Factories that feed machines from overhead busway need to tap the duct for one machine, protect that circuit and switch it from the floor. We need a three-pole fusible plug-in switch, or bus plug, for our round-bar duct. It hangs on the duct's side, indoors, and is pulled on or off with a hook stick.

It is fitted with the duct isolated and the switch off. Earth must connect first and part last, and the unit must not plug on the wrong way round. The contacts must close and open at a speed that the hand doesn't set. With the switch on, the cover stays shut unless an electrician overrides it with a tool. Both the off position and the cover take padlocks.

We have sheet-metal, press, machine and paint shops. Suppliers offer castings, mouldings, extrusions, springs, forgings, wiring and plating.

| Subject | Target or limit |
|---|---|
| Duct, mm | Bars 12.7 at 45 centres, 30.6 behind the flange face; flanges 185 over all, 3 thick; body 160 wide |
| Duct face, mm | 8 behind the flange face, open 150 x 50 over the bars; earth bar 4 x 32 in a slot 70 off centre, one side only, edge level with the face |
| Rating | 30 A, 600 V, 60 Hz; 10 kA with fuses |
| Fuses | Class H, 20.6 x 127 mm |
| Spacings | Wiring terminals of different poles: 25.4 mm air, 50.8 mm surface; to earth 12.7 mm air or a fixed barrier |
| Load wiring | 14 to 6 AWG; 1/2 and 3/4 inch conduit |
| Size over everything | 300 x 430 mm, 200 mm proud of the flange |
| Mass with fuses | 10 kg |
| Pull at the hook | 130 N at most |
| Cover, switch on | Holds against 150 N at its free edge |
| Padlocks | 8 mm shackle |
| Life | 10,000 operations |
| Volume | 3,000 a year |
| Factory cost | 190 dollars without fuses, tooling spread over five years |

---

## What the duct and the floor ask for

The unit hangs on a vertical face, so its weight and the operator's pull act the same way: 98 N at the mass limit plus 130 N. The pull acts up to 173 mm out from the flange and tries to peel the top edge off. With the weight taken 80 mm out, the moment is about 30 Nm. Over the 185 mm flange width that is some 160 N.

Electrically, 30 A is modest. The 600 V spacings and the room for fuses and wires set the size.

## Fuses and switch in one line

Side by side, two three-pole blocks of 140 mm need 280 mm. The clamps take 78 of the 300 mm allowed, so only 222 mm is left for a box. Stacking the switch over the fuses adds legs, a deck and the fuses, 11 + 5 + 29 = 45 mm. The unit would then stand 218 mm proud, over the limit, with its fuses buried.

In line, the inside length adds up to 372 mm: 51 for bending load wires, 13 for the lug blocks, 129 between fuse stops, 126 for the switch and 53 for the line leads. The box is 185 x 375 mm, the width of the duct's flanges.

## Getting on to the bars

Two steel straps ride on the upper flange edge and carry the weight while the box is pushed home. Two clamps then pull it down. Each M6 screw turns a dog behind the flange. At 2 Nm the screw pulls about 2 / (0.2 x 0.006) = 1,670 N. The dog shares this with its heel, leaving at least 570 N on the flange against the 160 N needed.

The earth spring is a bronze jaw that meets its bar more than 25 mm before home. The bus jaws touch about 10 mm before home, so earth leads. Turned round, the earth spring meets the solid face before the jaws reach the bars. The jaws are 0.8 mm beryllium copper with stainless spring backers. Each sits on a brass stud in a phenolic base.

## Two breaks per pole

A moulded rotor carries three copper blades, each bridging a line and a load contact. Turning it 50 degrees opens more than 10 mm at both ends of a blade. Three steel splitter plates at each break draw in and divide the arc, and the gas leaves by the lead slots at the line end and under the hood's wall at the fuse end.

The contacts are 0.8 mm beryllium copper. Their web, 14 x 0.8 = 11.2 mm², carries 2.7 A/mm². The legs spring 0.7 mm on a 3 mm blade and press with an estimated 8 N, still to be measured.

## A snap meant to outrun the hand

A plain spring swinging over the pivot is weakest just past dead centre, where the blades must be drawn. At 325 N on a 38 mm radius, 7 degrees past, it gives 325 x 0.038 x sin 7° = 1.5 Nm. I use a peaked lever riding over a roller instead, so the flanks can be shaped for each direction and the off flank is steepest where the blades are drawn.

The handle turns 82 degrees and pushes a snap plate, which turns 58. The roller lifts the lever and stretches its spring about 10.5 mm, from 173 to 325 N, storing 249 x 0.0105 = 2.6 J. Past the peak the plate runs ahead of the hand, and its fork throws the rotor.

Switching off, the fork reaches the crank 7 degrees after dead centre, so the blades wait for the spring. But the plate then has 39 degrees to go from dead centre, and the finger only 82 - 58 = 24 degrees of play in its slot, so the plate must push the handle along for the last 15. A handle held back could stop the rotor about 30 degrees into its 50. Switching on, the hand carries the blades to within 4 mm of each contact before the spring takes over.

The peak pull is estimated at 85 N on and 100 N off, at a hook hole 100 mm from the pivot. A 75 mm arm would raise 100 N to 133 N, over the limit. The lever and the roller are C45 steel, which can be hardened, and the pivots run on greased brass bushes.

## A cover that knows the switch position

The mechanism stays in the box. The handle's finger simply lifts out of a slot in the snap plate when the cover opens, so no link has to be undone.

When the plate leaves off, a sprung lever swings into a hook on the cover. A 150 N tug at the free edge becomes 150 x 380 / 340 = 168 N at the hook. The lever, 14 x 3 mm with 21 mm overhang, sees 168 x 21 / 21 mm³ = 168 MPa, so it is S355. A slotted screw behind a hole in the cover overrides it.

## Keeping 600 V apart

Barriers stand between the poles. At the load lugs a path over the surface crosses 13.6 mm of deck on each side. If the barriers ended with the deck, the path would be only 32 mm. They run on 11 mm, which makes it about 54.

The jaw studs end 13.6 mm from the steel pan above them. The screws under the decks end only about 5 mm from the pan, so a fibre sheet lies between.

## Processes that fit 3,000 a year

The cost target settles the box. If tools to draw it 133 mm deep cost 150,000 dollars, that is 10 dollars on each of 15,000 boxes. Cut, folded and corner-welded sheet avoids them. Each extra 0.5 mm on the 0.31 m² of box and cover adds 1.2 kg, so both are 1.5 mm.

- The cover and handle are shallow, so one press tool each can form them from laser-cut blanks.
- Brackets and levers are laser-cut and bent, with holes clear of the bends.
- The bases, hood and rotor are compression-moulded, with 1 degree of draft and no undercuts.
- Contacts, bus jaws and clips are stamped from strip.
- Lugs are sawn from one extrusion; bushes and pins are turned.
- Fuses, hinges, studs and fasteners are bought.

## Building it from the back

Straps, brackets and studs go on the box, then the clamps, earth spring and jaws. The pan and its fibre sheet follow. The switch is built on its base with chutes, rotor and contacts, then dropped in, wired and hooded. The load base goes in next. The mechanism is assembled on its own plate; four long screws hold plate, hood and base to the pan. The fuses and finished cover come last.

## Check against the brief

- **Duct fit, earth first:** met: the 139 x 43 mm shroud enters the 150 x 50 mm opening, and earth touches more than 15 mm before the jaws. The earth spring's seat must be masked before the box is painted.
- **One way round:** missed. The earth spring lands on the solid face, but how hard a push it resists before its legs splay is not known. Before release, a rigid steel stop beside the spring, enough longer than it to keep every jaw off the bars even if the unit rocks, must take that push. A stop of the spring's own length would hold the unit 31 mm off, 70 mm from the centre. Rocked until its far edge meets the flange, the unit would still bring an outer jaw to 31 x 47.5 / 162.5 = 9 mm from home, where it touches its bar. The stop's length has to be worked out, and the room for it, from the width and depth of the duct's slot.
- **Rating:** to be tested, for heating at 30 A and for 10 kA. The AWG 8 line leads carry 3.6 A/mm².
- **Fuses:** met, 129 mm between stops.
- **Spacings:** met at the wiring terminals. The tightest surface path is about 52 mm, at the jaws, where the washers are 45 - 18 = 27 mm apart through air; to earth it is 13.6 mm or the fibre sheet. Inside the switch, the joint of base and hood leaves only about 23 mm between neighbouring fuse clips. The test house must be asked whether that may stay; if not, the joint needs a tongue and groove.
- **Load wiring:** the 6.5 mm bore takes the wires, and both conduit sizes fit; the grip on 14 AWG is to be tested.
- **Size:** met, 263 x 383 mm and 173 mm proud.
- **Mass:** met, 8.4 kg.
- **Pull:** estimated 100 N, to be tested.
- **Contact speed:** missed when switching off. By calculation the spring alone closes the contacts and parts them, but a held handle can keep them from opening fully. Before release, the finger's play must grow to at least 39 degrees, which takes a handle throw of 97, or the levers must be reshaped; then the speed is to be tested.
- **Cover hold:** the lever is strong enough on paper; the welds and cover sheet are to be tested.
- **Padlocks:** met, 8.5 mm slot at the handle and 10.5 mm hole at the latch.
- **Life:** to be tested. The stop may put an estimated 25 Nm on the moulded shaft. At 18 mm that would be about 22 MPa in shear, which leaves little margin, and a broken shaft can leave the blades closed with the handle at off. So the shaft is 24 mm from the crank to the last blade, which brings it to about 9 MPa. The blades take 10 mm out of their hubs, so these are 30 mm. A stiffer shaft may meet a harder blow: if the torque rises with the square of the diameter, to 44 Nm, the shaft sees 16 MPa. The torque must be measured before release.
- **Volume:** met; the processes are chosen for 3,000 a year.
- **Cost:** not costed. Folded sheet, shared lugs and bought hardware serve it, but parts, labour and tooling must be added up against the 190 dollars before release.

One more need is missed: with the cover open, the bare snap plate can be pushed by hand, which makes the fuses live. Before release, a sprung catch, held clear by the shut cover, must keep the plate from leaving off, yet let it return there. Its place among the levers, its spring and the part of the cover that holds it clear have to be worked out. The model still lacks this catch, the rigid stop beside the earth spring and the change that frees the snap plate from a held handle.

Some weak spots remain. With the cover open, the jaws and line contacts stay live behind their guards, which must be proved with a test finger before release. The cover has no stay or gasket, and shuts only with the handle set as the switch stands.

design.py (build123d, millimetres) builds the pieces and their assembly, and ends with product, the parts list, where each made piece names the folder of its shop programs. Its other words: bodies: what moves as one, the first standing still; joins: how the copies of a body hold; joints: a tree, each at 0 in the pose drawn; after: joints that move first; holds_by: the pair that keeps a setting, or hand, or load; stops: copies that meet at the end of a range; couples: gears, screws, belts and cables; followers: pushed along until they touch; springs: their two ends; order: each copy with the way it comes from, and how far; show: about six seconds of the product at work; stands: false if it is held, hung or bolted down; mounted: what a wall, door or bench holds; pushed: stays until it is moved on; bends: pressed aside as the other moves; part_of: the larger machine; yearly: how many are made in a year; spec: the ratings, loads, sizes and flows of such a product; tools: tool points with their payload; harnesses: wires and cables with their ends, holds and runs, cut to length. Part 1 of 3:

FILE: design.py
"""Fusible plug-in switch for round-bar busway: 30 A, 600 V, three poles."""
from math import acos, asin, atan2, cos, degrees, hypot, radians, sin, sqrt, tan

from build123d import *


# Box and cover
COVER_W, COVER_L, EDGE_R = 190, 380, 2.4
SKIRT, DEPTH = 14, 135
SHEET, STRAP, PLATE = 1.5, 2.5, 3  # enclosure; brackets; handle and mechanism
BACK = 39.5  # the box's back, above the tips of the jaws
TOP = BACK + DEPTH
LEAF = 1  # hinge leaf, which fills the gap under the skirt
BOX_W, BOX_L, BOX_H = COVER_W - 2 * (SHEET + LEAF), COVER_L - 2 * (SHEET + LEAF), DEPTH - SHEET - 0.1
WALL_X, FLOOR = BOX_W / 2 - SHEET, BACK + SHEET
CORNER_GAP, RELIEF = 0.15, 0.9
WINDOW = (140, 44)
KNOCKOUT_Z, KNOCKOUT_H, SIDE_KNOCKOUT = 70, 0.6, (-168, 22.2)
END_KNOCKOUTS = [(-45, 22.2), (0, 28), (45, 22.2)]  # for 1/2 and 3/4 inch conduit
PIVOT = Vector(-25.5, 36)
PANEL, PANEL_H, PANEL_SLOPE, PANEL_R = (136, 105), 9, 38, 8
FIELD, FIELD_DEPTH = (126, 95), 2
FIELD_Z = TOP + PANEL_H - FIELD_DEPTH
DIMPLE, DIMPLE_D, DIMPLE_DEPTH = (-56, -70.5), 7, 0.4
RELEASE, RELEASE_HOLE = Vector(0, 145), 12
LATCH_SLOT, LATCH_SLOT_AT = (7, 28), (86, 141.5)
LATCH_EYE, LATCH_HEAD, LATCH_HOLE = (142.5, 11), 21, 10.5
TAB_X, TAB, TAB_T, TENON = -85, (19, 20), 2, 12
LOCK_W, LOCK_SPAN, LOCK_H, LOCK_SLOT, LOCK_SLOT_AT = 50, 93, 22.5, (15, 8.5), (10, 15)
LOCK_R = 4  # inside the lock bracket's bends
NAMEPLATE, NAMEPLATE_X, NAMEPLATE_T = (86, 80), 19, 0.5
NAME_RIVETS = [(57, PIVOT.Y + 35), (57, PIVOT.Y - 35)]
FLAG, FLAG_X, FLAG_Y, WARNING, WARNING_AT, FILM = (33, 35), -54.5, 82.5, (22, 140), (-22.5, -100.5), 0.2
HINGE_X, HINGE_L, HINGE_LEAF, KNUCKLE, HINGE_PIN = 59, 40, 15, 5, 2.5
HINGE_AT = Vector(0, -BOX_L / 2 - KNUCKLE / 2, TOP - SKIRT - KNUCKLE / 2 - 0.5)
HINGE_SCREW, COVER_SWING = (13, 10), 167.5  # along the pin, and below it

# Handle: x points along its nose
THROW, HANDLE_Z, HANDLE_R = 82, TOP + 32, 2
HANDLE_BACK, HANDLE_END, NOSE, NOSE_CORNER = -32, 118.5, 53, (39, 28)
HOOK_HOLE, HOOK_HOLE_AT, LOCK_HOLE, LOCK_HOLE_AT = 28.5, (-6.5, 100), 20, (29, 18)
EAR_X, EAR_W, EAR_L, EAR_HOLE, EAR_HOLE_AT = 21, 35, 26, 21, 12
LUG_AT, LUG_WAY, LUG_W, LUG_L = Vector(13.5, 66), -30, 21.5, 14
HEX_AF, HEX_H, HEX_SLOPE, HEX_R, HEX_BLEND = 32, 3, 50, 4.5, 2
POINTER_T, POINTER_TAIL, POINTER_WING, POINTER_RIVET = 0.8, (31, 4.8), (44.5, 14.5), 41
SHAFT_D, SHAFT_SQUARE, SQUARE_L, HEAD_AF, HEAD_H = 15, 11, PLATE - 0.3, 27, 6
GLAND_D, GLAND_PITCH, GLAND_THREAD, GLAND_FLANGE = 20, 1.5, 17, (27, 3)  # the flange is a hexagon
GLAND_Z = FIELD_Z - SHEET - STRAP
HEAD_Z = HANDLE_Z + HEX_H - HEAD_H
SHAFT_WAVE, ROTOR_WAVE = (15.2, 22, 0.25, 0.9), (18.2, 24, 0.2, 0.6)  # wave washers: bore, outside, sheet, working height
ARM_Z = GLAND_Z - GLAND_FLANGE[1] - SHAFT_WAVE[3] - PLATE
ARM_WAY, ARM_R, FINGER_R, FINGER_W, FINGER_TAPER = 270 - THROW / 2, 6, 19.5, 16, (7, 9)  # at half throw
FINGER_GAP = (0.8, 1.3)  # at the ends and the sides of its slot, for the cover's place on the box
ARM_TAIL, ARM_STOP = (25, 36), 6  # the tail meets two tabs of the lock bracket

# Faces for the maker's own round-bar duct, on to which the unit is pushed straight, along -z. The duct is 160 wide, with flanges
# 185 over all and 3 thick, on which the box's back lies; its face is 8 below them. It holds three bars of 12.7 at 45 centres and,
# in a slot on one side only, an earth bar 4 x 32 whose edge is level with the face
PITCH, BAR_D, BAR_DEPTH, FLANGE_T, EARTH_BAR = 45, 12.7, 32, 3, 4
POLES = [-PITCH, 0, PITCH]
JAW_W, JAW_FOOT, JAW_PINCH = 20, 6.5, 1
JAW_SEAT = (24, JAW_W + 0.4)
JAW_BASE, JAW_STUD_X, SHROUD, JAW_BARRIER = (174, 56), 79, 14, 22
EARTH_JAW, EARTH_W, EARTH_PINCH, EARTH_SCREW_Y = Vector(-70, 48), 25, 1.7, (-6.5, 6.5)
HANGER_Y, HANGER_W, HANGER_L, HANGER_TOE = 150, 30, 56, 10
CLAMP, CLAMP_Z = Vector(-110, -36), BACK + 70
CLAMP_W, CLAMP_TIP, CLAMP_EAR, CLAMP_R = 40, 27.5, 9.5, 4.5
CLAMP_ROOT = -CLAMP.X - BOX_W / 2 - PLATE - CLAMP_R  # from the bends to the screw
DOG_T, DOG_W, DOG_TOE, DOG_HEEL, DOG_DROP = 6, 20, 27, 21.5, 8
HEEL_AT, HEEL_H, NIP = 14, 3, 0.5  # the heel is a rivet's head; without the duct, the toe closes to NIP less than the flange
DOG_Z = BACK - FLANGE_T + NIP - DOG_T
FOOT_Z, STOP_TAB, UPPER_WEB = DOG_Z + DOG_T + HEEL_H, (10, 13), 30
SLEEVE = (10, 1.5, CLAMP_Z - FOOT_Z - 2 * PLATE)  # across, wall, length
EARTH = Vector(-82.5, -177)  # clear of the conduit fittings; the near wall keeps the lug from turning
BOND, BOND_TAB = Vector(80, SHEET - BOX_L / 2, 132), Vector(-70, -160, TOP - SHEET)  # the ends of the cover's earth lead
TIE_MOUNT = BOND_TAB + (50, 0, 0)

# Switch
PAN_T, PAN_Z, PAN_Y, PAN_FLANGE, PAN_SCREW_Y, PAN_SCREW_Z = 2, BACK + 35, (-142, 135), 20, (-120, 100), BACK + 23
PAN_W, LINER_T, LINER_W = 2 * WALL_X - 0.5, 0.8, 168
DRAFT, RIB, SEAT_DEPTH, GROOVE = 1, 5, 1.2, 2
BASE_W, BOSS_X, BOSS_D = 3 * PITCH + RIB, 76, 15
DECK_Z, CHAMBER = BACK + 52, 24  # the chambers reach this far below and above the rotor
BASE_LEG = DECK_Z - RIB - PAN_Z - LINER_T
SEAT_Z = DECK_Z - SEAT_DEPTH
ROTOR = Vector(0, 60.5, DECK_Z + CHAMBER)  # leaves 51 before the load lugs, to bend 6 AWG in
BASE_Y, BOSS_Y, ROOF = (-76, 73), (-40, 52), 4
FIN = 11  # the barriers run on past the decks, for 50.8 over surfaces between the poles' terminals
KEY, KEY_Y, LEAD_SLOT, NUT_SEAT = (8, 3), 25, 8, (14, 3)  # the slots take the sleeved barrels of ring terminals DIN 46234 5-10
ROTOR_D, HUB_D, BAFFLE_D, END_PLAY, TILT, OVERRUN = 24, 30, 36, 0.15, 25, 1.5
END_D, THRUST_D = 18, 30  # the shaft past the last blade, which bears no torque; the baffles that take the end thrust
BLADE, BLADE_BEVEL, BLADE_L, BLADE_KEY = (3, 10), (0.7, 3), 72, 4
CRANK_X, CRANK_D, CRANK_L, CRANK_HUB, CRANK_HOLE, CRANK_LEAN = -78, 8, 62, 30, 6.1, 10
CRANK_STUD, CRANK_THREAD, CRANK_SOCKET, CRANK_SEAT = 13, 10.5, (8.1, 26), 0.6  # the pin sits in its socket at full size, on the drill's cone
STRIP, STRIP_R, HEEL_R, BACKER, BACKER_R = 0.8, 1.6, 2.4, 0.5, 2
CONTACT_Y, CONTACT_W, CONTACT_H, CONTACT_RISE, CONTACT_PAD, WIPE = 48, 14, 10, 14, (24, 29), 0.7  # blades and pads are greased
CONTACT_TAIL, CONTACT_LIP, CONTACT_RIB = 10, (40, 2), (3, 4)
LINE_SCREW_Y, RING = 57, 1
GRID_T, GRID_W, GRID_Y, GRID_Z, GRID_NOTCH, GRID_TENON = 1.5, 20, (25, 42), (-3, 1, 5), (13, 6, 13), 8

# Fuse holders for class H and K, 30 A 600 V (UL 4248): ferrule 20.6, clips 101.6 apart, stops 129 apart
FERRULE, FUSE_L, CLIP_GAP, STOPS = 20.6, 127, 101.6, 129
CLIP_W, CLIP_FOOT, CLIP_PINCH, FUSE_RISE = 13.5, 7.2, 0.5, 18.5  # the screws' heads stop a ferrule 0.3 below its seat
STOP_Y = -53.5
FUSE_Y = ROTOR.Y + STOP_Y - STOPS / 2
CLIP_Y = [FUSE_Y + side * (CLIP_GAP + CLIP_W) / 2 for side in (1, -1)]
CLIP_TOP = SEAT_Z + BACKER + STRIP
LOAD_BASE_Y, LOAD_BARRIER = (-24, 16), 36
TANG, BLOCK, WIRE_HOLE, WIRE_Z = 3, (13, 18), 6.5, 7.5  # the lug takes 14 to 6 AWG
BLOCK_Y = FUSE_Y - STOPS / 2 - CLIP_Y[1]

# Snap mechanism, greased at its pivots, roller and fork
FRAME_Z, SUNK_HEAD = ROTOR.Z + CHAMBER + ROOF, 10
BUSH_D, BUSH_L, BUSH_FLANGE, BUSH_BORE, BORE = 8, PLATE + 0.3, (16, 4), 5.3, 8.2
LEVER_Z = FRAME_Z + PLATE + BUSH_FLANGE[1]
SNAP, SNAP_HUB, STOP_R, FORK_R, TINE = 58, 30, 33, (46, 64), 9
DEAD_CENTRE = 19  # from on: the fork reaches the crank, and the blades their contacts, only when it is well past
TOGGLE_R, ROLLER_D, ROLLER_H, ROLLER_CAP, RIVET_HOLE = 38, 20, 6, 2, 5.1
ROLLER_Z, THROW_Z = LEVER_Z + PLATE + 0.15, LEVER_Z + PLATE + (ROLLER_H - PLATE) / 2
FULCRUM, FULCRUM_HUB, FLANK, HOLLOW = Vector(26, 100), 20, 18, 24
LIFT, ON_LIFT = 12.5, 5  # of the throw lever: at dead centre, and when on
SPRING_ARM, SPRING_ARM_WAY, SPRING_EYE, SPRING_WAY = 52, -8, 12, -102
THROW_SPRING, THROW_L = {"wire": 3, "outer": 19, "active_coils": 14, "free_length": 71}, 83
LOBE_R, LOBE_WAY, LOBE_D = 48, 58.5, 12
INTERLOCK, TAIL_L, TAIL_D, BOLT_L, BOLT_W = 12, 70, 10, 38, 14
TAIL_HUB, TAIL_STOP, TAIL_SPRING, TAIL_PULL = 24, 22, 40, 20
HOOK_X, HOOK_BITE, HOOK_GAP = 31, 4, 2
RELEASE_D, RELEASE_FLATS, RELEASE_STUD, RELEASE_SLOT = 14, 6, 16, (2, 2.4)
RELEASE_H = TOP - SHEET - 1 - LEVER_Z - PLATE
RETURN_SPRING, RETURN_L = {"wire": 0.8, "outer": 8, "active_coils": 14, "free_length": 24}, 40
PIN_D, NECK, SPRING_PIN, ANCHOR_PIN, DOWEL_D = 5, (3.8, 3.3), 9, 15, 4  # spring pins: lengths to the middle of the neck
SPRING_Z, TAIL_Z = THROW_Z + PLATE + BUSH_L / 2, FRAME_Z + ANCHOR_PIN
LATCH, LATCH_STOP = Vector(WALL_X - BUSH_FLANGE[1] - PLATE, 160, TOP - 50), 22  # its pivot, and the post above it
LATCH_BITE, LATCH_GAP, LATCH_SWING, LATCH_PIN = 2.8, 0.8, 4, (-17.5, 34)

M5, M6, WAVE = 5.5, 6.6, 0.5  # clearance holes, and a spring washer drawn flat
CONE5, CONE6 = (5.3, 11, 1.2), (6.4, 14, 1.5)  # conical washers DIN 6796, drawn flat
PLAIN5, PLAIN6, RETAINER, THIN_NUT = (5.3, 15, 1), (6.4, 18, 1.6), (6, 12, 1.3), 3
PIN_HOLE, DOWEL_HOLE = 4.9, 3.97  # drilled for knurled pins, reamed for dowels
STUD_HOLE, NUT_HOLE, HINGE_HOLE = 5, 6.4, 5.4  # for clinch studs M5 and clinch nuts M5 and M4
UP = (Align.CENTER, Align.CENTER, Align.MIN)
DOWN = (Align.CENTER, Align.CENTER, Align.MAX)
OUT = (Align.CENTER, Align.MIN)


def polar(r, angle):
    return Vector(r * cos(radians(angle)), r * sin(radians(angle)))


def way(v):
    return degrees(atan2(v.Y, v.X))


def at(p, z, turn=0):
    return Location((p.X, p.Y, z), turn)


def hooked(pin, angle, spring, length, post=NECK[0]):
    """The two ends of a spring that runs from the neck of a pin, and the place of the post that anchors it."""
    near, far = [(d + spring["wire"]) / 2 + 0.15 for d in (NECK[0], post)]
    start = pin - polar(near, angle)
    return start, start + polar(length, angle), start + polar(length - far, angle)


# Places that follow from the sizes
TOGGLE, ROLLER_WAY = PIVOT + polar(TOGGLE_R, SNAP - DEAD_CENTRE), SNAP / 2 - DEAD_CENTRE
THROW_PIN = polar(SPRING_ARM, SPRING_ARM_WAY)
*THROW_ENDS, THROW_ANCHOR = hooked(FULCRUM + THROW_PIN, SPRING_WAY, THROW_SPRING, THROW_L, BUSH_D)
TO_LOBE = PIVOT + polar(LOBE_R, LOBE_WAY + SNAP / 2) - RELEASE
TAIL_WAY = way(TO_LOBE) - degrees(acos((TAIL_HUB - TAIL_D) / 2 / TAIL_L) - acos((TAIL_HUB + LOBE_D + 0.1) / 2 / TO_LOBE.length))
*TAIL_ENDS, TAIL_ANCHOR = hooked(RELEASE + polar(TAIL_SPRING, TAIL_WAY), TAIL_PULL, RETURN_SPRING, RETURN_L)
TAIL_POST = RELEASE + polar(TAIL_STOP, TAIL_WAY + INTERLOCK)
*LATCH_ENDS, LATCH_ANCHOR = hooked(LATCH + (PLATE - SPRING_PIN, *LATCH_PIN), 90, RETURN_SPRING, RETURN_L, PIN_D)
LATCH_POSTS = [LATCH + (0, 0, z) for z in (0, LATCH_STOP)]
WALL_STUDS = LATCH_POSTS + [LATCH_ANCHOR]
STOP_POST = PIVOT - Vector(STOP_R, 0)
SWITCH_SCREWS = [Vector(x, ROTOR.Y + y) for x in (-BOSS_X, BOSS_X) for y in BOSS_Y]
LOAD_SCREWS = [Vector(x, CLIP_Y[1]) for x in (-BOSS_X, BOSS_X)]
HINGE_SCREWS = [(x + dx, HINGE_AT.Z - HINGE_SCREW[1]) for x in (-HINGE_X, HINGE_X) for dx in (-HINGE_SCREW[0], HINGE_SCREW[0])]
NEAR_HOLES = [(x, z, HINGE_HOLE) for x, z in HINGE_SCREWS] + [(BOND.X, BOND.Z, STUD_HOLE)]
EARTH_SCREWS = [EARTH_JAW + (0, y) for y in EARTH_SCREW_Y]
FLOOR_HOLES = [(-JAW_STUD_X, 0, STUD_HOLE), (JAW_STUD_X, 0, STUD_HOLE), (EARTH.X, EARTH.Y, STUD_HOLE)] + [(p.X, p.Y, M5) for p in EARTH_SCREWS]
JAW_Z = FLOOR + SEAT_DEPTH


# Sheet metal: a plane stands on an edge of the underside, with its y pointing out of the sheet
def rim(x, y, angle):
    return Plane(Location((x, y, 0), angle - 90))


def bend(plane, width, t, angle, r):
    """Adds a bend at an edge, upward if the angle is positive, and gives the plane of the flange behind it."""
    centre = Pos(0, 0, t + r if angle > 0 else -r)
    section = Face.make_rect(width, t, Plane(plane.location * Pos(0, 0, t / 2) * Rot(90, 0, 0)))
    revolve(section, Axis((plane.location * centre).position, plane.x_dir * (1 if angle > 0 else -1)), abs(angle))
    return Plane(plane.location * centre * Rot(angle, 0, 0) * centre.inverse())


def fold(plane, width, t, *steps):
    """Adds a strip at an edge: for each step (angle, inside radius, length) a bend and a flat. Gives the plane at its end."""
    for angle, r, length in steps:
        plane = bend(plane, width, t, angle, r)
        extrude(Face.make_rect(width, length, Plane(plane.location * Pos(0, length / 2))), t)
        plane = Plane(plane.location * Pos(0, length))
    return plane


def tongue(width, length, r):
    """A flange with round outer corners."""
    with BuildSketch() as s:
        Rectangle(width, length, align=OUT)
        fillet(s.vertices().group_by(Axis.Y)[-1], r)
    return s.sketch


def sector(r0, r1, a0, a1):
    with BuildSketch() as s:
        with BuildLine():
            outer, inner = CenterArc((0, 0), r1, a0, a1 - a0), CenterArc((0, 0), r0, a0, a1 - a0)
            Line(inner @ 0, outer @ 0)
            Line(inner @ 1, outer @ 1)
        make_face()
    return s.sketch


def taper(d0, d1, length, angle):
    """An arm from a round hub to a round end."""
    lean = degrees(acos((d0 - d1) / 2 / length))
    end = polar(length, angle)
    with BuildSketch() as s:
        Circle(d0 / 2)
        with Locations(end):
            Circle(d1 / 2)
        Polygon(polar(d0 / 2, angle - lean), end + polar(d1 / 2, angle - lean), end + polar(d1 / 2, angle + lean), polar(d0 / 2, angle + lean), align=None)
    return s.sketch


def finger_slot(play):
    """A curved slot in which the drive arm's finger has so many degrees of play."""
    apex = polar(-(FINGER_W / 2 + FINGER_GAP[0]) / sin(radians(play / 2)), ARM_WAY)
    with BuildSketch() as s:
        add(sector(FINGER_R - FINGER_GAP[1], hypot(FINGER_R + PLATE, FINGER_W / 2) + FINGER_GAP[1], ARM_WAY - 80, ARM_WAY + 80))
        Polygon(apex, apex + polar(99, ARM_WAY - play / 2), apex + polar(99, ARM_WAY + play / 2), align=None, mode=Mode.INTERSECT)
    return s.sketch


def flatted(d, flats, square=False):
    """A round with two flats, or four."""
    with BuildSketch() as s:
        Circle(d / 2)
        Rectangle(flats if square else d + 1, flats, mode=Mode.INTERSECT)
    return s.sketch


def turned(*profile):
    """A round piece from its (radius, height) corners."""
    with BuildPart() as p:
        with BuildSketch(Plane.XZ):
            Polygon(*profile, align=None)
        revolve(axis=Axis.Z)
    return p.part


def drafted(width, length, x, y, z, height, mode=Mode.ADD, draft=DRAFT):
    """Adds or cuts a block that narrows as it rises from z, or as it hangs from it."""
    foot = Face.make_rect(width, length, Plane((x, y, z), (1, 0, 0), (0, 0, height)))
    extrude(foot, abs(height), taper=draft, mode=mode)


def bosses(places, *heights):
    """Adds screw bosses that rise and hang from the parting, drafted outside and in."""
    with Locations(*places):
        for height in heights:
            lean = abs(height) * tan(radians(DRAFT))
            add(turned((0, 0), (BOSS_D / 2, 0), (BOSS_D / 2 - lean, height), (0, height)))
            add(turned((0, 0), (M5 / 2, 0), (M5 / 2 + lean, height), (0, height)), mode=Mode.SUBTRACT)


# Enclosure
def make_box():
    turn = 2 * SHEET
    with BuildPart() as p:
        with BuildSketch():
            Rectangle(BOX_W - 2 * turn, BOX_L - 2 * turn)
            Rectangle(*WINDOW, mode=Mode.SUBTRACT)
            for x, y, d in FLOOR_HOLES:
                with Locations((x, y)):
                    Circle(d / 2, mode=Mode.SUBTRACT)
        extrude(amount=SHEET)
        for angle, across, along in ((0, BOX_W, BOX_L), (90, BOX_L, BOX_W), (180, BOX_W, BOX_L), (270, BOX_L, BOX_W)):
            edge = polar(across / 2 - turn, angle)
            with BuildSketch(bend(rim(edge.X, edge.Y, angle), along - 2 * turn, SHEET, 90, SHEET)):
                Rectangle(along - 2 * (SHEET + CORNER_GAP), BOX_H - turn, align=OUT)
            extrude(amount=SHEET)
        with GridLocations(BOX_W, BOX_L, 2, 2):
            Box(*[2 * (turn + RELIEF)] * 3, mode=Mode.SUBTRACT)
        right, left, near = Plane.YZ.offset(BOX_W / 2), Plane.YZ.offset(-WALL_X), Plane.XZ.offset(BOX_L / 2)
        pan_holes = [(y, PAN_SCREW_Z, M5) for y in PAN_SCREW_Y]
        stud_holes = [(p.Y, p.Z, STUD_HOLE) for p in WALL_STUDS]
        for wall, holes in ((right, pan_holes + stud_holes), (left, pan_holes), (near, NEAR_HOLES)):
            for u, z, d in holes:
                with Locations(wall.location * Pos(u, z - BACK)):
                    Cylinder(d / 2, SHEET, align=DOWN, mode=Mode.SUBTRACT)
        for wall, knockouts in ((right, [SIDE_KNOCKOUT]), (Plane.YZ.offset(-BOX_W / 2).rotated((0, 0, 180)), [(-SIDE_KNOCKOUT[0], SIDE_KNOCKOUT[1])]), (near, END_KNOCKOUTS)):
            for u, d in knockouts:
                with Locations(wall.location * Pos(u, KNOCKOUT_Z)):
                    Cylinder(d / 2, SHEET + KNOCKOUT_H, align=DOWN)
                    Cylinder(d / 2, KNOCKOUT_H, align=DOWN, mode=Mode.SUBTRACT)
    return p.part


def cover_form(under, depth):
    """All that lies more than `under` below the cover's outer skin."""
    shift = under * tan(radians(PANEL_SLOPE / 2))
    run = 1 / tan(radians(PANEL_SLOPE))
    with BuildPart() as panel:
        with BuildSketch(Plane.XY.offset(-under)):
            Rectangle(*[size + 2 * (PANEL_H * run - shift) for size in PANEL])
        extrude(amount=PANEL_H, taper=90 - PANEL_SLOPE)
        fillet(panel.edges().group_by(Axis.Z)[1], PANEL_R - under)
    with BuildPart() as field:
        with BuildSketch(Plane.XY.offset(PANEL_H - under)):
            Rectangle(*[size + 2 * (FIELD_DEPTH * run + shift) for size in FIELD])
        extrude(amount=-FIELD_DEPTH, taper=90 - PANEL_SLOPE)
        fillet(field.edges().group_by(Axis.Z)[1], PANEL_R / 2 + under)
    with BuildPart() as p:
        with BuildSketch(Plane.XY.offset(-under)):
            Rectangle(COVER_W - 2 * under, COVER_L - 2 * under)
        extrude(amount=under - depth)
        fillet(p.edges().group_by(Axis.Z)[-1], EDGE_R - under)
        with Locations((0, PIVOT.Y)):
            add(panel)
            add(field, mode=Mode.SUBTRACT)
        flats = p.faces().filter_by(Plane.XY).sort_by(Axis.Z)
        fillet(flats[1].inner_wires()[0].edges() + flats[2].edges(), SHEET + under)
        fillet(p.faces().sort_by(Axis.Z)[-1].edges(), EDGE_R - under)
        with Locations((*DIMPLE, -under)):
            Cone(DIMPLE_D / 2 - 1, DIMPLE_D / 2, DIMPLE_DEPTH, align=DOWN, mode=Mode.SUBTRACT)
    return p.part


COVER_HOLES = [(*tuple(RELEASE)[:2], RELEASE_HOLE), (PIVOT.X, PIVOT.Y, GLAND_D + 0.5)] + [(x, y, 3.1) for x, y in NAME_RIVETS]
COVER_SLOTS = [(*LATCH_SLOT_AT, *LATCH_SLOT), (TAB_X, PIVOT.Y, TAB_T + 0.2, TENON + 0.2)] + [
    (PIVOT.X, PIVOT.Y + side * (LOCK_SPAN - STRAP - LOCK_R) / 2, LOCK_W + 1, STRAP + LOCK_R + 0.4) for side in (-1, 1)]


def make_cover():
    """The skirt is four flanges, notched at the corners."""
    with BuildPart() as p:
        add(cover_form(0, SKIRT))
        add(cover_form(SHEET, SKIRT), mode=Mode.SUBTRACT)
        with GridLocations(COVER_W, COVER_L, 2, 2):
            Box(*[2 * (SHEET + CORNER_GAP)] * 2, SKIRT, align=DOWN, mode=Mode.SUBTRACT)
        with BuildSketch(Plane.XY.offset(-SHEET)):
            for x, y, d in COVER_HOLES:
                with Locations((x, y)):
                    Circle(d / 2)
            for x, y, width, length in COVER_SLOTS:
                with Locations((x, y)):
                    Rectangle(width, length)
        extrude(amount=SHEET + PANEL_H, mode=Mode.SUBTRACT)
    return p.part


def make_lock_bracket():
    """It lies under the field; its flanges stand through the cover, and the one on the off side takes a padlock."""
    r = LOCK_R
    half, rise = LOCK_SPAN / 2 - STRAP - r, SHEET - r
    stop = (LOCK_W / 2 + r) / tan(radians(THROW / 2)) - (ARM_TAIL[0] / 2 + 0.03) / sin(radians(THROW / 2))
    with BuildPart() as p:
        with BuildSketch():
            Rectangle(LOCK_W, 2 * half)
            Circle(GLAND_D / 2 + 0.25, mode=Mode.SUBTRACT)
        extrude(amount=STRAP)
        for side in (-1, 1):
            with BuildSketch(bend(rim(0, side * half, side * 90), LOCK_W, STRAP, 90, r)):
                add(tongue(LOCK_W, LOCK_H + rise, 11))
                if side < 0:
                    with Locations((-LOCK_SLOT_AT[0], LOCK_SLOT_AT[1] + rise)):
                        SlotOverall(*LOCK_SLOT, mode=Mode.SUBTRACT)
            extrude(amount=STRAP)
            fold(rim(side * LOCK_W / 2, 0, 90 - side * 90), 2 * stop, STRAP, (-90, r, ARM_STOP))
    return p.part


def make_cover_tab():
    with BuildPart() as p:
        with BuildSketch():
            add(tongue(*TAB, 1.5))
            Rectangle(TENON, 2 * (SHEET + 1))
        extrude(amount=TAB_T)
    return p.part


def make_cover_hook():
    """The interlock lever swings into its notch; the ramp lets the cover shut over the lever."""
    width, r = 18, 2
    notch = TOP - SHEET - STRAP - r - LEVER_Z
    with BuildPart() as p:
        with BuildSketch():
            add(tongue(width, 18, 2), rotation=180)
        extrude(amount=STRAP)
        with BuildSketch(bend(rim(0, 0, 90), width, STRAP, -90, r)):
            x, back, above, tooth = width / 2, width / 2 - HOOK_BITE - 1.5, notch - PLATE - 3, notch + HOOK_GAP
            Polygon((-x, 0), (x, 0), (x, above), (back, above), (back, tooth), (x, tooth),
                    (x, tooth + 2), (back - 2, tooth + 14), (-x, tooth + 14), align=None)
        extrude(amount=STRAP)
    return p.part


def make_nameplate():
    with BuildPart() as p:
        with BuildSketch():
            RectangleRounded(*NAMEPLATE, 3)
            with Locations((PIVOT.X - NAMEPLATE_X, 0)):
                Circle(19, mode=Mode.SUBTRACT)  # clears the nut of the handle bush
            with Locations(*[(x - NAMEPLATE_X, y - PIVOT.Y) for x, y in NAME_RIVETS]):
                Circle(1.55, mode=Mode.SUBTRACT)
        extrude(amount=NAMEPLATE_T)
    return p.part


def make_label(size):
    with BuildPart() as p:
        Box(*size, FILM, align=UP)
    return p.part


def make_latch():
    """Drawn in its own plane, about its pivot: x along the box, y up. The cover's slot rides down the slope and snaps under the nose."""
    cover = TOP - LATCH.Z
    eye = Vector(LATCH_EYE[0] - LATCH.Y, cover + LATCH_EYE[1])
    throat = LATCH_SLOT_AT[1] + LATCH_SLOT[1] / 2 - 0.3 - LATCH.Y
    nose = throat + 0.3 + LATCH_BITE
    hub, back, travel = 10, eye.X - 6.5, LATCH_STOP * radians(LATCH_SWING)
    with BuildPart() as p:
        with BuildSketch():
            Polygon((-hub, 0), (hub, 0), (hub, LATCH_STOP + hub), (throat, cover - 8), (throat, cover + LATCH_GAP),
                    (nose, cover + LATCH_GAP), (nose, cover + LATCH_GAP + 1.5), eye + polar(LATCH_HEAD / 2, 20), eye + polar(LATCH_HEAD / 2, 200),
                    (back, cover), (back, LATCH_PIN[1] - 4), align=None)
            with Locations(eye):
                Circle(LATCH_HEAD / 2)
                Circle(LATCH_HOLE / 2, mode=Mode.SUBTRACT)
            Circle(hub)
            Circle(BORE / 2, mode=Mode.SUBTRACT)
            with Locations(LATCH_PIN):
                Circle(PIN_HOLE / 2, mode=Mode.SUBTRACT)
            with Locations((travel / 2, LATCH_STOP)):
                SlotOverall(travel + BUSH_D, BUSH_D + 1, mode=Mode.SUBTRACT)
        extrude(amount=PLATE)
    return p.part


# Handle
def hex_boss(under):
    """The boss and its blend into the web, to `under` below the handle's top face."""
    shift = under * tan(radians(HEX_SLOPE / 2))
    with BuildPart() as p:
        with BuildSketch(Plane.XY.offset(PLATE - under)) as s:
            RegularPolygon(HEX_AF / 2 + HEX_H / tan(radians(HEX_SLOPE)) - shift, 6, major_radius=False, rotation=30)
            fillet(s.vertices(), HEX_R - shift)
        extrude(amount=HEX_H, taper=90 - HEX_SLOPE)
        with Locations((0, 0, PLATE - under)):
            Cylinder(HEX_AF / 2 + 7.5, PLATE / 2, align=DOWN)
        fillet(p.edges().filter_by(GeomType.LINE).filter_by(Plane.XY).group_by(Axis.Z)[0], HEX_BLEND + under)
    return p.part


def handle_web():
    """The flat part, with a relief between each two flanges."""
    along = polar(LUG_W / 2, LUG_WAY + 90)
    with BuildSketch() as s:
        with BuildLine():
            FilletPolyline((HANDLE_BACK, 0), (HANDLE_BACK, HANDLE_END), (EAR_X, HANDLE_END), radius=12)
            ear = Line((EAR_X, HANDLE_END), (EAR_X, HANDLE_END - EAR_W))
            RadiusArc(ear @ 1, LUG_AT + along, -4.5)
            lug = Line(LUG_AT + along, LUG_AT - along)
            notch = ThreePointArc(lug @ 1, (2.5, 54.5), (4, 48.3))
            FilletPolyline(notch @ 1, NOSE_CORNER, (NOSE, 0), radius=14)
            mirror(about=Plane.XZ)
        make_face()
    return s.sketch


def make_handle():
    with BuildPart() as p:
        with BuildSketch():
            add(handle_web())
            for d, (x, y) in ((HOOK_HOLE, HOOK_HOLE_AT), (LOCK_HOLE, LOCK_HOLE_AT)):
                with Locations((x, y), (x, -y)):
                    Circle(d / 2, mode=Mode.SUBTRACT)
            with Locations((POINTER_RIVET, 0)):
                Circle(1.55, mode=Mode.SUBTRACT)
        extrude(amount=PLATE)
        for side in (-1, 1):
            with BuildSketch(bend(rim(EAR_X, side * (HANDLE_END - EAR_W / 2), 0), EAR_W, PLATE, -90, HANDLE_R)):
                add(tongue(EAR_W, EAR_L, 14))
                with Locations((0, EAR_HOLE_AT)):
                    Circle(EAR_HOLE / 2, mode=Mode.SUBTRACT)
            extrude(amount=PLATE)
            fold(rim(LUG_AT.X, side * LUG_AT.Y, side * LUG_WAY), LUG_W, PLATE, (-90, HANDLE_R, LUG_L))
        add(hex_boss(0))
        add(hex_boss(PLATE), mode=Mode.SUBTRACT)
    return p.part


def make_pointer():
    """Two lips hang over the handle's nose."""
    tip = Vector(NOSE, 0)
    slant = way(Vector(NOSE_CORNER) - tip)
    wing = tip + polar(POINTER_WING[1] / sin(radians(slant)), slant)
    lip_w = (wing - tip).length - 1
    lip = wing - polar(lip_w / 2, slant)
    with BuildPart() as p:
        with BuildSketch():
            half = [POINTER_TAIL, (POINTER_WING[0], POINTER_TAIL[1]), POINTER_WING, (wing.X, wing.Y)]
            Polygon(*[(x, -y) for x, y in half], tip, *half[::-1], align=None)
            with Locations((POINTER_RIVET, 0)):
                Circle(1.55, mode=Mode.SUBTRACT)
        extrude(amount=POINTER_T)
        for side in (-1, 1):
            fold(rim(lip.X, side * lip.Y, side * (slant - 90)), lip_w, POINTER_T, (-90, 0.5, 2.5))
    return p.part


SHAFT_L = HEAD_Z - ARM_Z - PLATE + SQUARE_L
SHAFT_FIT, SHAFT_TAP, SHAFT_DRILL, FLATS_WAY = SHAFT_D - 0.06, 14, 18, ARM_WAY - 210


def make_handle_shaft():
    with BuildPart() as p:
        with BuildSketch():
            RegularPolygon(HEAD_AF / 2, 6, major_radius=False)
        extrude(amount=HEAD_H)
        Cylinder(SHAFT_FIT / 2, SHAFT_L - SQUARE_L, align=DOWN)
        with BuildSketch():
            add(flatted(SHAFT_FIT, SHAFT_SQUARE, square=True), rotation=FLATS_WAY)
        extrude(amount=-SHAFT_L)
        with Locations((0, 0, -SHAFT_L)):
            Cylinder(3, SHAFT_TAP, align=UP, mode=Mode.SUBTRACT)
            Cylinder(2.5, SHAFT_DRILL, align=UP, mode=Mode.SUBTRACT)
    return p.part


GLAND_L, GLAND_NECK = HEAD_Z - GLAND_Z, (17.6, 2.5)


def make_handle_bush():
    (flange, thick), (neck, relief), r = GLAND_FLANGE, GLAND_NECK, GLAND_D / 2
    with BuildPart() as p:
        with BuildSketch():
            RegularPolygon(flange / 2, 6, major_radius=False)
        extrude(amount=-thick)
        add(turned((0, 0), (neck / 2, 0), (neck / 2, relief), (r, relief), (r, GLAND_THREAD),
                   (neck / 2, GLAND_THREAD + r - neck / 2), (neck / 2, GLAND_L), (0, GLAND_L)))
        Hole(SHAFT_D / 2)
    return p.part


def make_drive_arm():
    """It keeps its full width round the bend, which the finger twists."""
    width, (shoulder, neck) = ARM_TAIL[0], FINGER_TAPER
    with BuildPart() as p:
        with BuildSketch():
            Circle(width / 2)
            add(tongue(*ARM_TAIL, 3), rotation=-ARM_WAY)
            Rectangle(FINGER_R - ARM_R, width, align=(Align.MIN, Align.CENTER))
            add(flatted(SHAFT_D + 0.2, SHAFT_SQUARE + 0.2, square=True), mode=Mode.SUBTRACT)
        extrude(amount=PLATE)
        with BuildSketch(bend(rim(FINGER_R - ARM_R, 0, 0), width, PLATE, -90, ARM_R)):
            half = [(width / 2, 0), (width / 2, shoulder), (FINGER_W / 2, neck)]
            Polygon(*half, *[(-x, y) for x, y in half[::-1]], align=None)
            add(tongue(FINGER_W, ARM_Z - ARM_R - LEVER_Z + 2.5, 2.5))
        extrude(amount=PLATE)
    return p.part


# Fixing to the duct
def make_hanger():
    """It rides on the edge of the duct's upper flange: it bears the weight, and leads the jaws on to the bars."""
    with BuildPart() as p:
        with BuildSketch():
            add(tongue(HANGER_W, HANGER_L, 3))
        extrude(amount=STRAP)
        fold(rim(0, 0, 270), HANGER_W, STRAP, (30, 2, HANGER_TOE))
    return p.part


def clamp_foot(web):
    """Adds the foot at a web's edge. The dog's heel bears on it, and its tab stops the dog across the flange or along it."""
    tab, drop = STOP_TAB
    tab_x, tab_y, heel_w = (tab - CLAMP_W) / 2, CLAMP_ROOT + DOG_W / 2 + 0.3 - CLAMP_R, CLAMP_W - tab - PLATE
    with BuildSketch() as s:
        Rectangle(CLAMP_W, tab_y, align=OUT)
        with Locations(((CLAMP_W - heel_w) / 2, 0)):
            add(tongue(heel_w, CLAMP_ROOT + DOG_HEEL, 5))
        with Locations((tab_x + (tab + PLATE) / 2, tab_y)):
            Circle(PLATE / 2, mode=Mode.SUBTRACT)
        with Locations((0, CLAMP_ROOT)):
            Circle(M6 / 2, mode=Mode.SUBTRACT)
    foot = bend(web, CLAMP_W, PLATE, -90, CLAMP_R)
    extrude(foot * s.face(), PLATE, foot.z_dir)
    fold(Plane(foot.location * Pos(tab_x, tab_y)), tab, PLATE, (90, CLAMP_R, drop))


def make_clamp_bracket():
    """The ear lies on top, about the screw; a sleeve stands between ear and foot."""
    with BuildPart() as p:
        with BuildSketch():
            half = [(CLAMP_ROOT, CLAMP_W / 2), (0, CLAMP_W / 2), (-CLAMP_EAR, CLAMP_TIP / 2)]
            Polygon(*half, *[(x, -y) for x, y in half[::-1]], align=None)
            Circle(M6 / 2, mode=Mode.SUBTRACT)
        extrude(amount=PLATE)
        web, flat = bend(rim(CLAMP_ROOT, 0, 0), CLAMP_W, PLATE, -90, CLAMP_R), SLEEVE[2] - 2 * CLAMP_R
        with BuildSketch(web):
            Rectangle(CLAMP_W, flat, align=OUT)
        extrude(amount=PLATE)
        clamp_foot(Plane(web.location * Pos(0, flat)))
    return p.part


def make_upper_bracket():
    with BuildPart() as p:
        with BuildSketch():
            add(tongue(CLAMP_W, UPPER_WEB, 3), rotation=90)
        extrude(amount=PLATE)
        clamp_foot(rim(0, 0, 0))
    return p.part


def make_clamp_sleeve():
    d, wall, length = SLEEVE
    return ring(d - 2 * wall, d, length)


def make_clamp_dog():
    """Run down, it turns with its screw as far as the bracket's tab; drawn up, it rocks on its heel and nips the flange."""
    with BuildPart() as p:
        with BuildSketch():
            with Locations(((DOG_TOE - DOG_HEEL) / 2, 0)):
                RectangleRounded(DOG_TOE + DOG_HEEL, DOG_W, 4)
            Circle(3, mode=Mode.SUBTRACT)
            with Locations((-HEEL_AT, 0)):
                Circle(RIVET_HOLE / 2, mode=Mode.SUBTRACT)
        extrude(amount=DOG_T)
    return p.part


# Current path
def tangent(foot, t, r, centre, seat):
    """Angle and length of the leg that runs from a bend at the end of a foot to a circle."""
    span = Vector(centre) - Vector(foot, t + r)
    return way(span) - degrees(asin((seat - r) / span.length)), sqrt(span.length**2 - (seat - r) ** 2)


def make_earth_spring():
    """Wrong way round, it lands on the duct's face before the jaws reach their bars, but it can't be relied on to hold them off."""
    turn = STRIP + STRIP_R
    angle, leg = tangent(JAW_FOOT, STRIP, STRIP_R, (EARTH_BAR / 2 - EARTH_PINCH + turn, STRIP + BAR_DEPTH), -turn)
    with BuildPart() as p:
        with BuildSketch():
            Rectangle(2 * JAW_FOOT, EARTH_W)
            with Locations(*[(0, y) for y in EARTH_SCREW_Y]):
                Circle(M5 / 2, mode=Mode.SUBTRACT)
        extrude(amount=STRIP)
        for side in (0, 180):
            fold(rim(polar(JAW_FOOT, side).X, 0, side), EARTH_W, STRIP, (angle, STRIP_R, leg), (55 - angle, STRIP_R, 6))
    return p.part


def spring_clip(d, rise, pinch, foot, width, hole):
    """Two legs, curved to a round of diameter d, that close past its middle and end in flared lips."""
    angle, leg = tangent(foot, STRIP, STRIP_R, (-pinch, STRIP + rise), d / 2)
    with BuildPart() as p:
        with BuildSketch():
            Rectangle(2 * foot, width)
            Circle(hole / 2, mode=Mode.SUBTRACT)
        extrude(amount=STRIP)
        for side in (0, 180):
            fold(rim(polar(foot, side).X, 0, side), width, STRIP, (angle, STRIP_R, leg), (112 - angle, d / 2, 1), (-57, STRIP_R, 4))
    return p.part


def backer(d, rise, pinch, foot, width, hole):
    """A steel U whose tips bear on the legs of that clip."""
    lean, leg = tangent(foot, STRIP, STRIP_R, (-pinch, STRIP + rise), d / 2)
    tip = Vector(foot, BACKER + STRIP + STRIP_R) + polar(STRIP + STRIP_R, lean - 90) + polar(0.8 * leg, lean)
    angle, length = tangent(foot + 1.6, BACKER, BACKER_R, tip, 0)
    with BuildPart() as p:
        with BuildSketch():
            Rectangle(2 * (foot + 1.6), width)
            Circle(hole / 2, mode=Mode.SUBTRACT)
        extrude(amount=BACKER)
        for side in (0, 180):
            fold(rim(polar(foot + 1.6, side).X, 0, side), width, BACKER, (angle, BACKER_R, length))
    return p.part


FUSE_CLIP = (FERRULE, FUSE_RISE, CLIP_PINCH, CLIP_FOOT, CLIP_W, M5)
BUS_JAW = (BAR_D, BAR_DEPTH, JAW_PINCH, JAW_FOOT, JAW_W, M6)


def make_fuse_clip():
    return spring_clip(*FUSE_CLIP)


def make_clip_backer():
    return backer(*FUSE_CLIP)


def make_bus_jaw():
    return spring_clip(*BUS_JAW)


def make_jaw_backer():
    return backer(*BUS_JAW)


def contact(reach, height, entry):
    """A foot about its screw, `reach` from the rotor, an upright web, and two spring legs `height` up that pinch the blade.
    Their lips flare toward the blade, which comes from above (entry 1) or from below (-1)."""
    turn = STRIP + STRIP_R
    heel, top = reach - CONTACT_Y - STRIP - HEEL_R, height + CONTACT_H / 2 - STRIP - HEEL_R
    span = Vector(CONTACT_Y - STRIP_R - CONTACT_PAD[1], CONTACT_W / 2 - (BLADE[0] / 2 - WIPE + turn))
    slant = sqrt(span.length**2 - (turn + STRIP_R) ** 2)
    lean = way(span) + degrees(atan2(turn + STRIP_R, slant))
    pad, (flare, lip) = CONTACT_PAD[1] - CONTACT_PAD[0], CONTACT_LIP
    with BuildPart() as p:
        with BuildSketch():
            with Locations((0, heel)):
                add(tongue(CONTACT_W, heel + CONTACT_TAIL, 1), rotation=180)
            Circle(M5 / 2, mode=Mode.SUBTRACT)
        extrude(amount=STRIP)
        web = bend(rim(0, heel, 90), CONTACT_W, STRIP, 90, HEEL_R)
        with BuildSketch(web):
            Rectangle(CONTACT_W, top, align=OUT)
        extrude(amount=STRIP)
        for side in (1, -1):
            edge = web.location * rim(side * CONTACT_W / 2, top - CONTACT_H / 2, 90 - side * 90).location
            tip = fold(Plane(edge), CONTACT_H, STRIP, (-90 - lean, STRIP_R, slant), (lean, STRIP_R, pad))
            edge = tip.location * rim(-side * entry * CONTACT_H / 2, (1 - pad) / 2, 90 + side * entry * 90).location
            fold(Plane(edge), pad - 1, STRIP, (flare, STRIP_R, lip))
    return p.part


def make_line_contact():
    return contact(LINE_SCREW_Y, ROTOR.Z - CONTACT_RISE - DECK_Z, 1)


def make_load_contact():
    return contact(ROTOR.Y - CLIP_Y[0], ROTOR.Z + CONTACT_RISE - CLIP_TOP, -1)


def blade_section():
    (x, z), (across, along) = [size / 2 for size in BLADE], BLADE_BEVEL
    half = [(x - across, -z), (x, along - z), (x, z - along), (x - across, z)]
    return half + [(-u, -v) for u, v in half]


def make_blade():
    """Drawn copper bar: the bevels lead into the contacts, the hole keys it in the rotor."""
    with BuildPart() as p:
        with BuildSketch(Plane.XZ):
            Polygon(*blade_section(), align=None)
        extrude(amount=BLADE_L / 2, both=True)
        Cylinder(BLADE_KEY / 2, BLADE[0], rotation=(0, 90, 0), mode=Mode.SUBTRACT)
    return p.part


GRID_L, GRID_MID = GRID_Y[1] - GRID_Y[0], sum(GRID_Y) / 2


def make_arc_grid():
    """A splitter plate: the blade's tip swings through its notch, which draws the arc in."""
    mouth, throat, deep = GRID_NOTCH
    with BuildPart() as p:
        with BuildSketch() as s:
            Rectangle(GRID_W, GRID_L)
            Rectangle(GRID_W + 2 * GRID_T + 1, GRID_TENON)
            half = [(mouth / 2, -GRID_L / 2), (throat / 2, deep - GRID_L / 2)]
            Polygon(*half, *[(-x, y) for x, y in half[::-1]], align=None, mode=Mode.SUBTRACT)
            fillet(s.vertices().filter_by_position(Axis.X, -mouth / 2, mouth / 2), 1.5)
        extrude(amount=GRID_T)
    return p.part


def make_grid_cheek():
    """Two of these hold three splitter plates apart, and stand in grooves of base and hood."""
    with BuildPart() as p:
        with BuildSketch():
            Rectangle(GRID_L, 2 * (CHAMBER + GROOVE) - 0.3)
            with Locations(*[(0, z + GRID_T / 2) for z in GRID_Z]):
                Rectangle(GRID_TENON - 0.04, GRID_T, mode=Mode.SUBTRACT)
        extrude(amount=GRID_T)
    return p.part


LUG_PROFILE = [(CLIP_W / 2, 0), (CLIP_W / 2, TANG), (BLOCK_Y, TANG), (BLOCK_Y, BLOCK[1]), (BLOCK_Y - BLOCK[0], BLOCK[1]), (BLOCK_Y - BLOCK[0], 0)]
BINDER_Y = BLOCK_Y - BLOCK[0] / 2


def make_lug():
    with BuildPart() as p:
        with BuildSketch(Plane.YZ):
            Polygon(*LUG_PROFILE, align=None)
        extrude(amount=CONTACT_W / 2, both=True)
        Cylinder(M5 / 2, TANG, align=UP, mode=Mode.SUBTRACT)
        with Locations((0, BINDER_Y, WIRE_Z)):
            Cylinder(WIRE_HOLE / 2, BLOCK[0], rotation=(90, 0, 0), mode=Mode.SUBTRACT)
            Cylinder(3, BLOCK[1], align=UP, mode=Mode.SUBTRACT)
    return p.part


# Insulators
def make_jaw_base():
    """The shroud hangs through the box's window."""
    with BuildPart() as p:
        drafted(*JAW_BASE, 0, 0, 0, RIB)
        drafted(WINDOW[0] - 0.6, WINDOW[1] - 0.6, 0, 0, 0, -SHROUD)
        for x in POLES:
            foot = Face.make_rect(PITCH - RIB, WINDOW[1] - 2 * RIB, Plane.XY.moved(Pos(x, 0, 0)))
            extrude(foot, -SHROUD, taper=-DRAFT, mode=Mode.SUBTRACT)
            with Locations((x, 0)):
                Box(*JAW_SEAT, SEAT_DEPTH, align=UP, mode=Mode.SUBTRACT)
                Cylinder(M6 / 2, RIB, align=UP, mode=Mode.SUBTRACT)
        for x in (-1.5, -0.5, 0.5, 1.5):
            drafted(RIB - 1, JAW_BASE[1] - 4, x * PITCH, 0, RIB, JAW_BARRIER - RIB)
        with Locations((-JAW_STUD_X, 0), (JAW_STUD_X, 0)):
            Cylinder(M5 / 2, RIB, align=UP, mode=Mode.SUBTRACT)
    return p.part


def pole_base(ends, barrier, boss_ys, boss_h):
    """A deck, z = 0 to RIB, on hollow legs, with a barrier at each side of each pole."""
    middle, length = sum(ends) / 2, ends[1] - ends[0]
    with BuildPart() as p:
        for height in (RIB, -BASE_LEG):
            drafted(3 * PITCH, length, 0, middle, 0, height)
        drafted(BASE_W, length - 2 * RIB, 0, middle, -BASE_LEG, BASE_LEG, Mode.SUBTRACT)
        for x in (-1.5, -0.5, 0.5, 1.5):
            for height in (RIB + barrier, -BASE_LEG):
                drafted(RIB, length + 2 * FIN, x * PITCH, middle, 0, height)
        bosses([(x, y) for x in (-BOSS_X, BOSS_X) for y in boss_ys], boss_h, -BASE_LEG)
    return p.part


def screw_seats(y):
    """Adds a screw hole in each pole, and under the deck a collar that keeps the nut from turning; a dab of cement keeps it from dropping."""
    d, deep = NUT_SEAT
    with Locations(*[(x, y) for x in POLES]):
        Cylinder(d / 2, deep, align=DOWN)
        add(Solid.extrude(Face(Wire.make_polygon([polar(4.7, a) for a in range(0, 360, 60)])), (0, 0, -deep)), mode=Mode.SUBTRACT)
        Cylinder(M5 / 2, RIB, align=UP, mode=Mode.SUBTRACT)


def clip_seats(y):
    """Cuts a sunk seat in each pole, which keeps a fuse clip from turning."""
    screw_seats(y)
    with Locations(*[(x, y, RIB) for x in POLES]):
        Box(25, CLIP_W + 0.4, 2 * SEAT_DEPTH, mode=Mode.SUBTRACT)


def contact_ribs(y0, y1):
    """Adds a rib at each side of each contact's foot, which aims it at the blade."""
    width, high = CONTACT_RIB
    for x in POLES:
        for side in (-1, 1):
            drafted(width, y1 - y0, x + side * (CONTACT_W + 0.15 + width) / 2, (y0 + y1) / 2, RIB, high)


def grid_grooves(z, deep):
    """Cuts the grooves, with flared mouths, that hold the cheeks of the arc chutes."""
    for x in POLES:
        for i, j in ((1, 1), (1, -1), (-1, 1), (-1, -1)):
            drafted(GRID_T + 1.6, GRID_L + 1.6, x + i * (GRID_W + GRID_T) / 2, j * GRID_MID, z, deep, Mode.SUBTRACT, draft=20)


def rotor_seats(z):
    """Cuts the rotor's seats in the barriers; the last one takes its thinner end."""
    for x, d in ((0, END_D), (-PITCH, ROTOR_D)):
        with Locations((x, 0, z)):
            Cylinder(d / 2 + 0.15, BASE_W, rotation=(0, 90, 0), mode=Mode.SUBTRACT)


def make_switch_base():
    """A wall shuts the line end against fingers; the slots that pass the leads also vent the poles, each by itself."""
    clip, wall, top = CLIP_Y[0] - ROTOR.Y, BASE_Y[1] - ROOF / 2 - 0.5, RIB + CHAMBER
    with BuildPart() as p:
        add(pole_base(BASE_Y, CHAMBER, BOSS_Y, top))
        clip_seats(clip)
        screw_seats(LINE_SCREW_Y)
        contact_ribs(CONTACT_Y, LINE_SCREW_Y + CONTACT_TAIL)
        contact_ribs(clip + CLIP_W / 2 + 0.5, -CONTACT_Y)
        contact_ribs(clip - CONTACT_TAIL - 0.5, clip - CLIP_W / 2 - 0.5)
        grid_grooves(RIB, -GROOVE)
        drafted(3 * PITCH, ROOF, 0, wall, RIB, CHAMBER)
        for x in POLES:
            drafted(LEAD_SLOT + 2 * CHAMBER * tan(radians(DRAFT)), 2 * ROOF, x, wall, top, -CHAMBER, Mode.SUBTRACT)
        drafted(BASE_W + 9, KEY[0] + 0.1, 0, KEY_Y, top, -KEY[1] - 0.2, Mode.SUBTRACT, draft=10)
        rotor_seats(top)
    return p.part


def make_load_base():
    with BuildPart() as p:
        add(pole_base(LOAD_BASE_Y, LOAD_BARRIER, [0], RIB))
        clip_seats(0)
    return p.part


def make_arc_hood():
    """Roof at z = 0. It closes the rotor's seats, over which its keys bring it, covers the line terminals and stops the fuses."""
    high, lean = ROOF + CHAMBER, tan(radians(DRAFT))
    near, far = STOP_Y - 0.6, BASE_Y[1]
    with BuildPart() as p:
        drafted(BASE_W, far - near, 0, (near + far) / 2, 0, -high)
        for x in (-1.5, -0.5, 0.5, 1.5):
            drafted(RIB, -BASE_Y[0], x * PITCH, BASE_Y[0] / 2, 0, -high)
        for x in POLES:
            drafted(PITCH - RIB + 2 * lean * high, far - near - 2 * ROOF, x, (near + far) / 2, -high, CHAMBER, Mode.SUBTRACT)
            drafted(PITCH - RIB - 2, ROOF - lean * high, x, near + (ROOF + lean * high) / 2, -high, -17)
        bosses([(x, y) for x in (-BOSS_X, BOSS_X) for y in BOSS_Y], -high)
        grid_grooves(-ROOF, GROOVE)
        for x in (-1.5, -0.5, 0.5, 1.5):
            drafted(RIB - 1.5, KEY[0], x * PITCH, KEY_Y, -high, -KEY[1], draft=10)
        rotor_seats(-high)
    return p.part

THRUST_X = 1.5 * PITCH - RIB / 2 + (RIB + CHAMBER) * tan(radians(DRAFT)) - END_PLAY  # between the outer barriers, at the rotor
CRANK = Location((CRANK_X, 0, 0), (CRANK_LEAN, 0, 0))  # the crank pin's place in the rotor
CRANK_FOOT = CRANK * Pos(0, 0, CRANK_HUB / 2 - CRANK_SOCKET[1])


def drafted_disc(d, thick):
    """About x, with its faces drafted from the parting, z = 0."""
    lean = d * tan(radians(DRAFT))
    with BuildPart() as p:
        with BuildSketch(Plane.XZ):
            half = [(thick / 2 - lean, -d), (thick / 2, 0), (thick / 2 - lean, d)]
            Polygon(*half, *[(-x, -z) for x, z in half], align=None)
        extrude(amount=d, both=True)
        Cylinder(d / 2, thick + 1, rotation=(0, 90, 0), mode=Mode.INTERSECT)
    return p.part


def rotor_form():
    """A hub at each blade and a baffle at each barrier."""
    discs = [(CRANK_X, PITCH, ROTOR_D), (0, BASE_W / 2 + 2, END_D), (CRANK_X - 7, CRANK_X + 7, CRANK_HUB + 6)] + [(x - 5, x + 5, HUB_D) for x in POLES]
    discs += [(x - 1.5, x + 1.5, BAFFLE_D) for x in (-PITCH / 2 - 4.5, -PITCH / 2 + 4.5, PITCH / 2 - 4.5, PITCH / 2 + 4.5)]
    discs += [(x - 1.5, x + 1.5, THRUST_D) for x in (1.5 - THRUST_X, THRUST_X - ROTOR_WAVE[3] - 1.5)]
    with BuildPart() as p:
        for x0, x1, d in discs:
            with Locations(((x0 + x1) / 2, 0)):
                add(drafted_disc(d, x1 - x0))
        with Locations(*[CRANK * Pos(0, 0, side * (CRANK_HUB / 2 + 2)) for side in (1, -1)]):
            Box(15, CRANK_HUB, 4, mode=Mode.SUBTRACT)
    return p.part


def make_rotor():
    """Moulded over the blades, then drilled for the crank pin."""
    with BuildPart() as p:
        add(rotor_form())
        with Locations(CRANK_FOOT):
            CounterSinkHole(CRANK_HOLE / 2, CRANK_SOCKET[0] / 2, counter_sink_angle=118)
        with Locations(*[(x, 0) for x in POLES]):
            add(make_blade(), mode=Mode.SUBTRACT)
    return p.part


def make_pan():
    half, length = PAN_W / 2 - 2 * PAN_T, PAN_Y[1] - PAN_Y[0]
    middle = sum(PAN_Y) / 2
    with BuildPart() as p:
        with BuildSketch():
            with Locations((0, middle)):
                Rectangle(2 * half, length)
            with Locations(*SWITCH_SCREWS, *LOAD_SCREWS):
                Circle(NUT_HOLE / 2, mode=Mode.SUBTRACT)
        extrude(amount=PAN_T)
        for side in (1, -1):
            with BuildSketch(bend(rim(side * half, middle, 90 - side * 90), length, PAN_T, -90, PAN_T)):
                add(tongue(length, PAN_FLANGE - 2 * PAN_T, 3))
                with Locations(*[(side * (middle - y), PAN_Z - PAN_SCREW_Z - 2 * PAN_T) for y in PAN_SCREW_Y]):
                    Circle(NUT_HOLE / 2, mode=Mode.SUBTRACT)
            extrude(amount=PAN_T)
    return p.part


def make_liner():
    with BuildPart() as p:
        with BuildSketch():
            with Locations((0, sum(PAN_Y) / 2)):
                RectangleRounded(LINER_W, PAN_Y[1] - PAN_Y[0], 3)
            with Locations(*SWITCH_SCREWS, *LOAD_SCREWS):
                Circle(M5 / 2, mode=Mode.SUBTRACT)
        extrude(amount=LINER_T)
    return p.part


# Mechanism
def make_crank_pin():
    r = CRANK_D / 2
    return turned((0, -CRANK_STUD), (2.3, -CRANK_STUD), (3, 0.7 - CRANK_STUD), (3, -CRANK_SEAT), (r, 0), (r, CRANK_L), (0, CRANK_L))


def bush(thick, journal=BUSH_L):
    flange, top = BUSH_FLANGE[0], thick + journal
    return turned((BUSH_BORE / 2, 0), (flange / 2, 0), (flange / 2, thick), (BUSH_D / 2, thick), (BUSH_D / 2, top), (BUSH_BORE / 2, top))
